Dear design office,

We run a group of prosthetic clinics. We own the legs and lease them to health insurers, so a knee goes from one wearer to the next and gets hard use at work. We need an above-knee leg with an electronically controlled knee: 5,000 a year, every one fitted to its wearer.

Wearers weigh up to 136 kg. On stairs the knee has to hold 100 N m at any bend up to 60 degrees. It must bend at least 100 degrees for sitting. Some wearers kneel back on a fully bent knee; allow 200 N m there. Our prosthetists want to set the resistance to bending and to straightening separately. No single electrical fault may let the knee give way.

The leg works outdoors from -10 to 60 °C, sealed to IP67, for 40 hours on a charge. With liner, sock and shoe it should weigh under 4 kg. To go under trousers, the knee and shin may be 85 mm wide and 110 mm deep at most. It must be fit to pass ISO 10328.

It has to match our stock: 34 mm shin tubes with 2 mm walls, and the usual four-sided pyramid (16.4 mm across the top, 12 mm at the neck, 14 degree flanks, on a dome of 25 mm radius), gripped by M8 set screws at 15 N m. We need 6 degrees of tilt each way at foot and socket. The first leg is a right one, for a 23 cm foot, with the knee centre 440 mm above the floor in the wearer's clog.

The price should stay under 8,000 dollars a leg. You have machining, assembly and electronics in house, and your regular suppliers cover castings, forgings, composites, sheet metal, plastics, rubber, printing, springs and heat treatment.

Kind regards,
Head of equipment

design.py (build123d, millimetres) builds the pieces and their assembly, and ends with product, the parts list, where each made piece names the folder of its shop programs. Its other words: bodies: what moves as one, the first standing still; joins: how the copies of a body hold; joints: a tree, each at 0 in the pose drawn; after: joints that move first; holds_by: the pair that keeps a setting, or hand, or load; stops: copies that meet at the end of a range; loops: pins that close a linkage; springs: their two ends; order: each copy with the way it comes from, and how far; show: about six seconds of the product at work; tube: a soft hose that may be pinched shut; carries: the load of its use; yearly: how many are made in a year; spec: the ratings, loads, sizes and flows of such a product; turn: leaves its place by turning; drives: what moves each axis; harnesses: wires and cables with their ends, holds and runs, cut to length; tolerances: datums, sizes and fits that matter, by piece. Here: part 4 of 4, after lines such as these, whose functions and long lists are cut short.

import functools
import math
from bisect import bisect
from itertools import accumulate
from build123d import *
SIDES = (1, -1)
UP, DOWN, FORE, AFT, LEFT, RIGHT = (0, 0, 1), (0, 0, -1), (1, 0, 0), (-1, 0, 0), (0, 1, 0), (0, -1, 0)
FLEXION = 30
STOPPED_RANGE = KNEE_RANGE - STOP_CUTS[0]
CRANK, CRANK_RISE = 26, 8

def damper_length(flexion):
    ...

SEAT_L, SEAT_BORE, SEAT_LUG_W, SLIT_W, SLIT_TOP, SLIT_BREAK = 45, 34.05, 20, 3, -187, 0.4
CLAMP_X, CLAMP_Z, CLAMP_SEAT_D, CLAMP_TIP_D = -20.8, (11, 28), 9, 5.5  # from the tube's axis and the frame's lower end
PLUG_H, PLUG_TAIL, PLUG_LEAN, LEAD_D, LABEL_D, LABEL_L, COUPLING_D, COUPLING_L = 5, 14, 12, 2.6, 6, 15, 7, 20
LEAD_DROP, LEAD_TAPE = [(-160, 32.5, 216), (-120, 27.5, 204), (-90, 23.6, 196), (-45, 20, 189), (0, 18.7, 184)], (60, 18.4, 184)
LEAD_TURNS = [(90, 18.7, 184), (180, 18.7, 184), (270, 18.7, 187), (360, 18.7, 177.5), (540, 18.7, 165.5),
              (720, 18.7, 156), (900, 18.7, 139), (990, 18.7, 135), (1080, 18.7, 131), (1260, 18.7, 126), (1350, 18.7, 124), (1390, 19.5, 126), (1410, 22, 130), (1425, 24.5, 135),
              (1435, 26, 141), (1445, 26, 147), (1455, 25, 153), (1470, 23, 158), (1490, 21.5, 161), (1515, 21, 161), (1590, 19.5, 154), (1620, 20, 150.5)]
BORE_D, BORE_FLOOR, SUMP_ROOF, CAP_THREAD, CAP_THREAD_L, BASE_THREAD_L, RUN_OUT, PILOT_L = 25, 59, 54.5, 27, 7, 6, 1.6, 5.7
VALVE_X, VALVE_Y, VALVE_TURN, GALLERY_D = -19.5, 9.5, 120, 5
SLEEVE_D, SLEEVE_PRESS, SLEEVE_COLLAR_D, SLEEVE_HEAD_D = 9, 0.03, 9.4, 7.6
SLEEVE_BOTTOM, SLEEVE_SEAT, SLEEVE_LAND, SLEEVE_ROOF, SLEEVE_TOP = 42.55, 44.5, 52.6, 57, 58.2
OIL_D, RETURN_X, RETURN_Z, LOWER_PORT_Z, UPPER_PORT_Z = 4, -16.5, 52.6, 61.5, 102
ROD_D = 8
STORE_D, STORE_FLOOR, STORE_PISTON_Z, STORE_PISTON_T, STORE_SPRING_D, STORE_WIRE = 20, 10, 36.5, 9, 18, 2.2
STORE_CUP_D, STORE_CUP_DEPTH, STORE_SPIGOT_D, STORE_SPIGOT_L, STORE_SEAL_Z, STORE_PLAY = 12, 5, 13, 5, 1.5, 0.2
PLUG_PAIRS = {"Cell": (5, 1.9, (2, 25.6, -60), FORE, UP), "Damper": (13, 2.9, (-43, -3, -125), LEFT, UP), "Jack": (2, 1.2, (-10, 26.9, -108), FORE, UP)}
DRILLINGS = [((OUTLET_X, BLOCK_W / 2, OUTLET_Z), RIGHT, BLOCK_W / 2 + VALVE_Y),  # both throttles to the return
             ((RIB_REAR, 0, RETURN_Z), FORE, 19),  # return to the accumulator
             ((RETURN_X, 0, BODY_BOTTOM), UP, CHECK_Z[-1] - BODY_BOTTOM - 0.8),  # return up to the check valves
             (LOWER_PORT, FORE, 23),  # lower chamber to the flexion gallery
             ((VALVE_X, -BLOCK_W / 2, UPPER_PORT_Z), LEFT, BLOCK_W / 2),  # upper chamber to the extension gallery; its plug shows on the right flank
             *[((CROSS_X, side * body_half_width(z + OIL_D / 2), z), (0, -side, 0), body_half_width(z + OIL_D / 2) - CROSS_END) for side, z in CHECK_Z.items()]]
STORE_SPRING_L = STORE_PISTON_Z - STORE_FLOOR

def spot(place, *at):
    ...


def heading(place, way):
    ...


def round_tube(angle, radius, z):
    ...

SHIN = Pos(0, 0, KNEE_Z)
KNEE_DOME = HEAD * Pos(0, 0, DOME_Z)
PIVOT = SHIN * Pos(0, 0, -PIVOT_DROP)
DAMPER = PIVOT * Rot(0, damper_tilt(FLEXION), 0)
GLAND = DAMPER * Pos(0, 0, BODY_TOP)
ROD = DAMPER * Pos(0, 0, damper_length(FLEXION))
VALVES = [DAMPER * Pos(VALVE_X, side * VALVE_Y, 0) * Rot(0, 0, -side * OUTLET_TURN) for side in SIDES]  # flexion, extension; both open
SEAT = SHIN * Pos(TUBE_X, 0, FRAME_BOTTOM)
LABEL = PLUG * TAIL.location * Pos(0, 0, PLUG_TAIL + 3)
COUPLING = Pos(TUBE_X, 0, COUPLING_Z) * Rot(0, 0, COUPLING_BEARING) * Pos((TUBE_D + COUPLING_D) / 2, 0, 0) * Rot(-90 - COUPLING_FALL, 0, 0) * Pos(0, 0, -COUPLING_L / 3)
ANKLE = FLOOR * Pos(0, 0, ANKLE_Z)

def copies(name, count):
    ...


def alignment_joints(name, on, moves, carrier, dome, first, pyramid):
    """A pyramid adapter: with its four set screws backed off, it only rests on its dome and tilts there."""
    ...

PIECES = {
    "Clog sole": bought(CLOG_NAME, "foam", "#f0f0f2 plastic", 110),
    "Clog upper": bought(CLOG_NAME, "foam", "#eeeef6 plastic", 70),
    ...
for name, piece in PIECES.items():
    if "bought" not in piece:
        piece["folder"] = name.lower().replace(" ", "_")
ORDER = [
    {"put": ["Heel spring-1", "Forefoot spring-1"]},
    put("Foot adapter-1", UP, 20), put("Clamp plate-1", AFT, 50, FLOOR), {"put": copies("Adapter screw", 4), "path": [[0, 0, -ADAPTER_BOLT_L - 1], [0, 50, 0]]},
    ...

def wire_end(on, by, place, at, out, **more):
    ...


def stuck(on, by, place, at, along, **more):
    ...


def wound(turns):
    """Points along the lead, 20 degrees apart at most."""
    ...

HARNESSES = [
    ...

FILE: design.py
    {"name": "Charging lead", "after": "Lead coupling-1",
     "ends": {"plug": wire_end("Charging plug-1", "mould", LABEL, (0, 0, -3), UP), "coupling": wire_end("Lead coupling-1", "mould", COUPLING, (0, 0, COUPLING_L / 2), DOWN)},
     "holds": {"label": {"by": "Lead label-1", "at": spot(LABEL, 0, 0, LABEL_L / 2), "along": heading(LABEL, UP)},
               "boot": {"by": "Lead coupling-1", "at": spot(COUPLING, 0, 0, 2), "along": heading(COUPLING, UP)},
               "tube": stuck("Tube-1", "tape", Pos(*round_tube(*LEAD_TAPE)) * Rot(0, 0, LEAD_TAPE[0]), (0, 0, 0), LEFT)},
     "runs": [{"via": ["plug", 10.5, "label", 121, *wound(LEAD_DROP), "tube"], "cover": "sleeve"},
              {"via": ["tube", 558, *wound(LEAD_TURNS), "boot", 8, "coupling"], "cover": "sleeve", "dressed": True}],
     "wires": [["CHARGE", "plug.1", "coupling.1", "AWG26 black flex", 0.2], ["GND", "plug.2", "coupling.2", "AWG26 black flex", 0.2]]},
]

KNEE_TRAVEL = [-FLEXION, STOPPED_RANGE - FLEXION]
STROKE = [round(damper_length(flexion) - damper_length(FLEXION), 2) for flexion in (90 + CRANK_RISE, 0)]
STORE_TRAVEL = [round(end * (ROD_D / STORE_D) ** 2, 2) for end in STROKE]
WEARER_KG = 136
OIL_BAR = 160  # the relief valve: 7.9 kN in the rod, a knee moment of 200 N m at 15 degrees and 140 at 60
LOCKED = dict.fromkeys(("foot alignment.tilt", "foot alignment.lean", "foot alignment.turn", "tube setting.slide", "tube setting.turn"), 0)

product = {
    "name": "Above-knee prosthetic leg with microprocessor-controlled hydraulic knee",
    "yearly": 5000,
    "pieces": PIECES,
    "bodies": {
        "foot": ["Heel spring-1"],
        "tube": ["Tube receiver-1", "Tube-1", "Lead coupling-1"],
        "shin": ["Frame-1", "Pivot pin-1", "Extension bumper-1", "Knee guard-1", "Main axle-1", "Retaining ring-1", "Battery-1", "Board housing-1", "Main board-1",
                 "Housing mount-1", "Housing lid-1", "Vent membrane-1", "Angle encoder board-1", "Charging socket-1", "Charging plug-1", "Lead label-1", "Port flap-1", *copies("Lid screw", 4),
                 "Cable seal-1", "Harness seal-1", "Encoder cover-1", *[f"{name} plug sleeve-1" for name in PLUG_PAIRS],
                 *[copy for name in ("Pivot insert", "Pivot screw", "Flexion stop", "Stop screw", "Cell pad", "Axis cap")
                   for copy in copies(name, 2)]],
        "knee head": ["Knee head-1", "Pyramid-1", "Encoder magnet-1",
                      *[copy for name in ("Knee bearing", "Thrust washer", "Grease screw", "Pin bearing", "Pin cap") for copy in copies(name, 2)]],
        "socket": ["Socket anchor-1", "Socket-1", "Backing plate-1", "Air valve-1", "Liner-1", *copies("Anchor screw", 4)],
        "damper": ["Cylinder body-1", "Damper base-1", "Lock ring-1", "Relief valve-1", "Strain gauge-1", "Cable clip-1", "Accumulator spring-1", "Gland-1", "Guide bush-1", "Rod seal-1", "Wiper-1",
                   *copies("Oil plug", len(DRILLINGS)), "Screw plug-1",
                   *[copy for name in ("Pivot bush", "End seal", "Check ball", "Check spring", "Check plug", "Check plug seal", "Valve sleeve", "Spool washer", "Valve servo") for copy in copies(name, 2)]],
        "rod": ["Piston rod-1", "Piston-1", "Piston seal-1", "Extension buffer-1", "Rod eye-1", "Cross pin-1", "Eye screw-1"],
        "accumulator": ["Accumulator piston-1", "Accumulator seal-1"],
        "flexion valve": ["Valve spool-1", "Spool seal-1", "Servo shaft-1"],
        "extension valve": ["Valve spool-2", "Spool seal-2", "Servo shaft-2"],
        **{f"set screw {k}": [f"Alignment screw-{k}"] for k in range(1, 9)},
        **{f"clamp screw {k}": [f"Clamp screw-{k}"] for k in (1, 2)},
    },
    # Every metal thread gets thread locker, which also makes the anchor screws airtight
    "joins": [
        *[[copy, "Frame-1", "glue"] for copy in ("Extension bumper-1", "Knee guard-1", "Housing mount-1", "Encoder cover-1", "Charging socket-1")],
        ["Encoder cover-1", "Angle encoder board-1", "overmould"], ["Cable seal-1", "Board housing-1", "glue"], ["Harness seal-1", "Board housing-1", "glue"],
        *[[copy, on, how] for name, count, on, how in (
            ("Knee bearing", 2, "Knee head-1", "press"), ("Pin bearing", 2, "Knee head-1", "press"), ("Pin cap", 2, "Knee head-1", "press"), ("Axis cap", 2, "Main axle-1", "snap"),
            ("Pivot insert", 2, "Frame-1", "press"), ("Pivot bush", 2, "Damper base-1", "press"),
            ("Valve sleeve", 2, "Cylinder body-1", "press"), ("Oil plug", len(DRILLINGS), "Cylinder body-1", "press"))
          for copy in copies(name, count)],
        ["Main axle-1", "Frame-1", "press"], ["Pyramid-1", "Knee head-1", "press"], ["Extension buffer-1", "Piston-1", "snap"],
        ["Port flap-1", "Frame-1", "press"],  # a barbed rubber stud, pulled through the wall
        ["Charging plug-1", "Charging socket-1", "press"],  # held by the socket's spring contacts, and pulled out by hand
        ["Guide bush-1", "Gland-1", "press"], ["Wiper-1", "Gland-1", "press"], ["Strain gauge-1", "Damper base-1", "glue"], ["Encoder magnet-1", "Knee head-1", "glue"],
        ["Tube-1", "Tube receiver-1", "glue"], ["Socket anchor-1", "Socket-1", "glue"], ["Backing plate-1", "Socket-1", "glue"], ["Air valve-1", "Socket-1", "glue"],
        ["Liner-1", "Socket-1", "rests"],  # on the limb it is held by suction
        ["Vent membrane-1", "Housing lid-1", "glue"], ["Cable clip-1", "Damper base-1", "glue"],
        ["Board housing-1", "Housing mount-1", "glue"],  # the tape's two halves pull apart, so the controller comes out
        ["Housing lid-1", "Board housing-1", "glue"],  # a peelable silicone bead seals it; the screws hold it
        ["Foot shell-1", "Heel spring-1", "snap"], ["Heel cushion-1", "Clamp plate-1", "glue"], ["Heel cushion-1", "Heel spring-1", "glue"],
    ],
    "joints": [
        *alignment_joints("foot alignment", "foot", "tube", "tube", ANKLE, 0, "Foot adapter-1"),
        {"name": "tube setting", "type": "turn-slide", "on": "tube", "moves": "shin", "at": spot(SEAT, 0, 0, 0), "axis": UP, "range": {"slide": [0, SEAT_L - 40], "turn": [-15, 15]},
         "after": {"clamp screw 1": 360, "clamp screw 2": 360}, "holds_by": ["Frame-1", "Tube-1"]},
        *[{"name": f"clamp screw {k + 1}", "type": "screw", "on": "shin", "moves": f"clamp screw {k + 1}", "at": spot(SEAT, CLAMP_X, 0, z), "axis": LEFT, "pitch": 0.8,
           "range": [0, 360]} for k, z in enumerate(CLAMP_Z)],
        # The wearer's hip moves the knee: 122 degrees with the flexion stops as delivered, 114 with them turned for a socket set back by over 1 degree, 130 without them.
        # The crank passes dead centre at 98 degrees, so a seated wearer's shin hangs free; beyond it the controller works the two valves the other way round.
        # What brakes and holds it is the oil behind the piston seal and the valves
        {"name": "knee", "type": "hinge", "on": "shin", "moves": "knee head", "at": spot(SHIN, 0, 0, 0), "axis": RIGHT, "range": KNEE_TRAVEL, "holds_by": ["Piston seal-1", "Cylinder body-1"]},
        *alignment_joints("socket alignment", "knee head", "socket", "socket", KNEE_DOME, 4, "Pyramid-1"),
        {"name": "damper pivot", "type": "hinge", "on": "shin", "moves": "damper", "at": spot(PIVOT, 0, 0, 0), "axis": LEFT},
        {"name": "piston", "type": "slide", "on": "damper", "moves": "rod", "at": spot(GLAND, 0, 0, 0), "axis": heading(DAMPER, UP), "range": STROKE},
        # The oil that the rod displaces moves this piston against its spring, so the rod's stroke is its only limit
        {"name": "accumulator", "type": "slide", "on": "damper", "moves": "accumulator", "at": spot(DAMPER, 0, 0, STORE_PISTON_Z), "axis": heading(DAMPER, UP),
         "range": STORE_TRAVEL, "holds_by": "load"},
        *[{"name": name, "type": "hinge", "on": "damper", "moves": name, "at": spot(place, 0, 0, RETURN_Z), "axis": heading(place, UP), "range": [0, VALVE_TURN]}
          for name, place in zip(("flexion valve", "extension valve"), VALVES)],
    ],
    "loops": [{"between": ["rod", "knee head"], "at": spot(ROD, 0, 0, 0), "axis": LEFT}],
    "stops": [{"joint": "knee", "at": KNEE_TRAVEL[0], "between": ["Extension buffer-1", "Gland-1"]},
              {"joint": "knee", "at": KNEE_TRAVEL[1], "between": ["Knee head-1", "Flexion stop-1"]}],
    "springs": [{"copy": "Accumulator spring-1", "from": ["damper", spot(DAMPER, 0, 0, STORE_FLOOR)], "to": ["accumulator", spot(DAMPER, 0, 0, STORE_FLOOR + STORE_SPRING_L)]}],
    "drives": [{"joint": name, "by": [f"Valve servo-{k + 1}", f"Servo shaft-{k + 1}"], "rated": 0.06, "peak": 0.15, "speed": 500}
               for k, name in enumerate(("flexion valve", "extension valve"))],
    "carries": [{"on": ["Socket anchor-1"], "newtons": round(WEARER_KG * 9.81)}],
    "tolerances": {"Cylinder body": {"general": "ISO 2768-mK",
                                     "features": [{"at": [VALVE_X, side * VALVE_Y, SLEEVE_SEAT + 1], "d": SLEEVE_D, "size": "H6", "ra": 0.4} for side in SIDES]},
                   "Valve sleeve": {"general": "ISO 2768-mK", "features": [{"at": [0, 0, SLEEVE_SEAT + 1], "d": SLEEVE_D + SLEEVE_PRESS, "size": "h5", "ra": 0.4}]},
                   "Accumulator piston": {"general": "ISO 2768-mK", "features": [{"at": [0, 0, STORE_PISTON_T - 1], "d": STORE_D - STORE_PLAY, "size": "h8"}]},
                   "Damper base": {"general": "ISO 2768-mK", "features": [{"at": [0, 0, STORE_PISTON_Z], "d": STORE_D, "size": "H8"}]}},
    "harnesses": HARNESSES,
    "order": ORDER,
    "show": [{"move": {"knee": flexion - FLEXION, "flexion valve": shut[0], "extension valve": shut[1],
                       "accumulator": round((damper_length(flexion) - damper_length(FLEXION)) * (ROD_D / STORE_D) ** 2, 2), **LOCKED}, "seconds": seconds}
             for flexion, shut, seconds in ((0, (90, 75), 0.7), (12, (105, 75), 0.5), (0, (0, 40), 0.5), (62, (40, 0), 0.8), (0, (90, 95), 0.8),
                                            (105, (88, 0), 1.6), (FLEXION, (0, 0), 1.2))],
    # Mass: 2.9 kg of leg, and an estimated 0.5 kg of liner, sock, clog and lead
    "spec": {"grams": 3400, "volts": 3.7, "watts": 0.165, "run_hours": 40, "ip": 67, "use": "outdoor", "celsius": [-10, 60],
             "loads": [{"in": "Cylinder body-1", "bar": OIL_BAR}],
             "flows": [{"of": "oil", "bar": OIL_BAR, "in": spot(DAMPER, 6 - BORE_D / 2, 0, z), "out": spot(DAMPER, 4 - BORE_D / 2, 0, RETURN_Z), "open": {valve: 0}, "shut": {valve: VALVE_TURN}, "bore": 1.5}
                       for valve, z in (("flexion valve", LOWER_PORT_Z), ("extension valve", UPPER_PORT_Z))]},
}
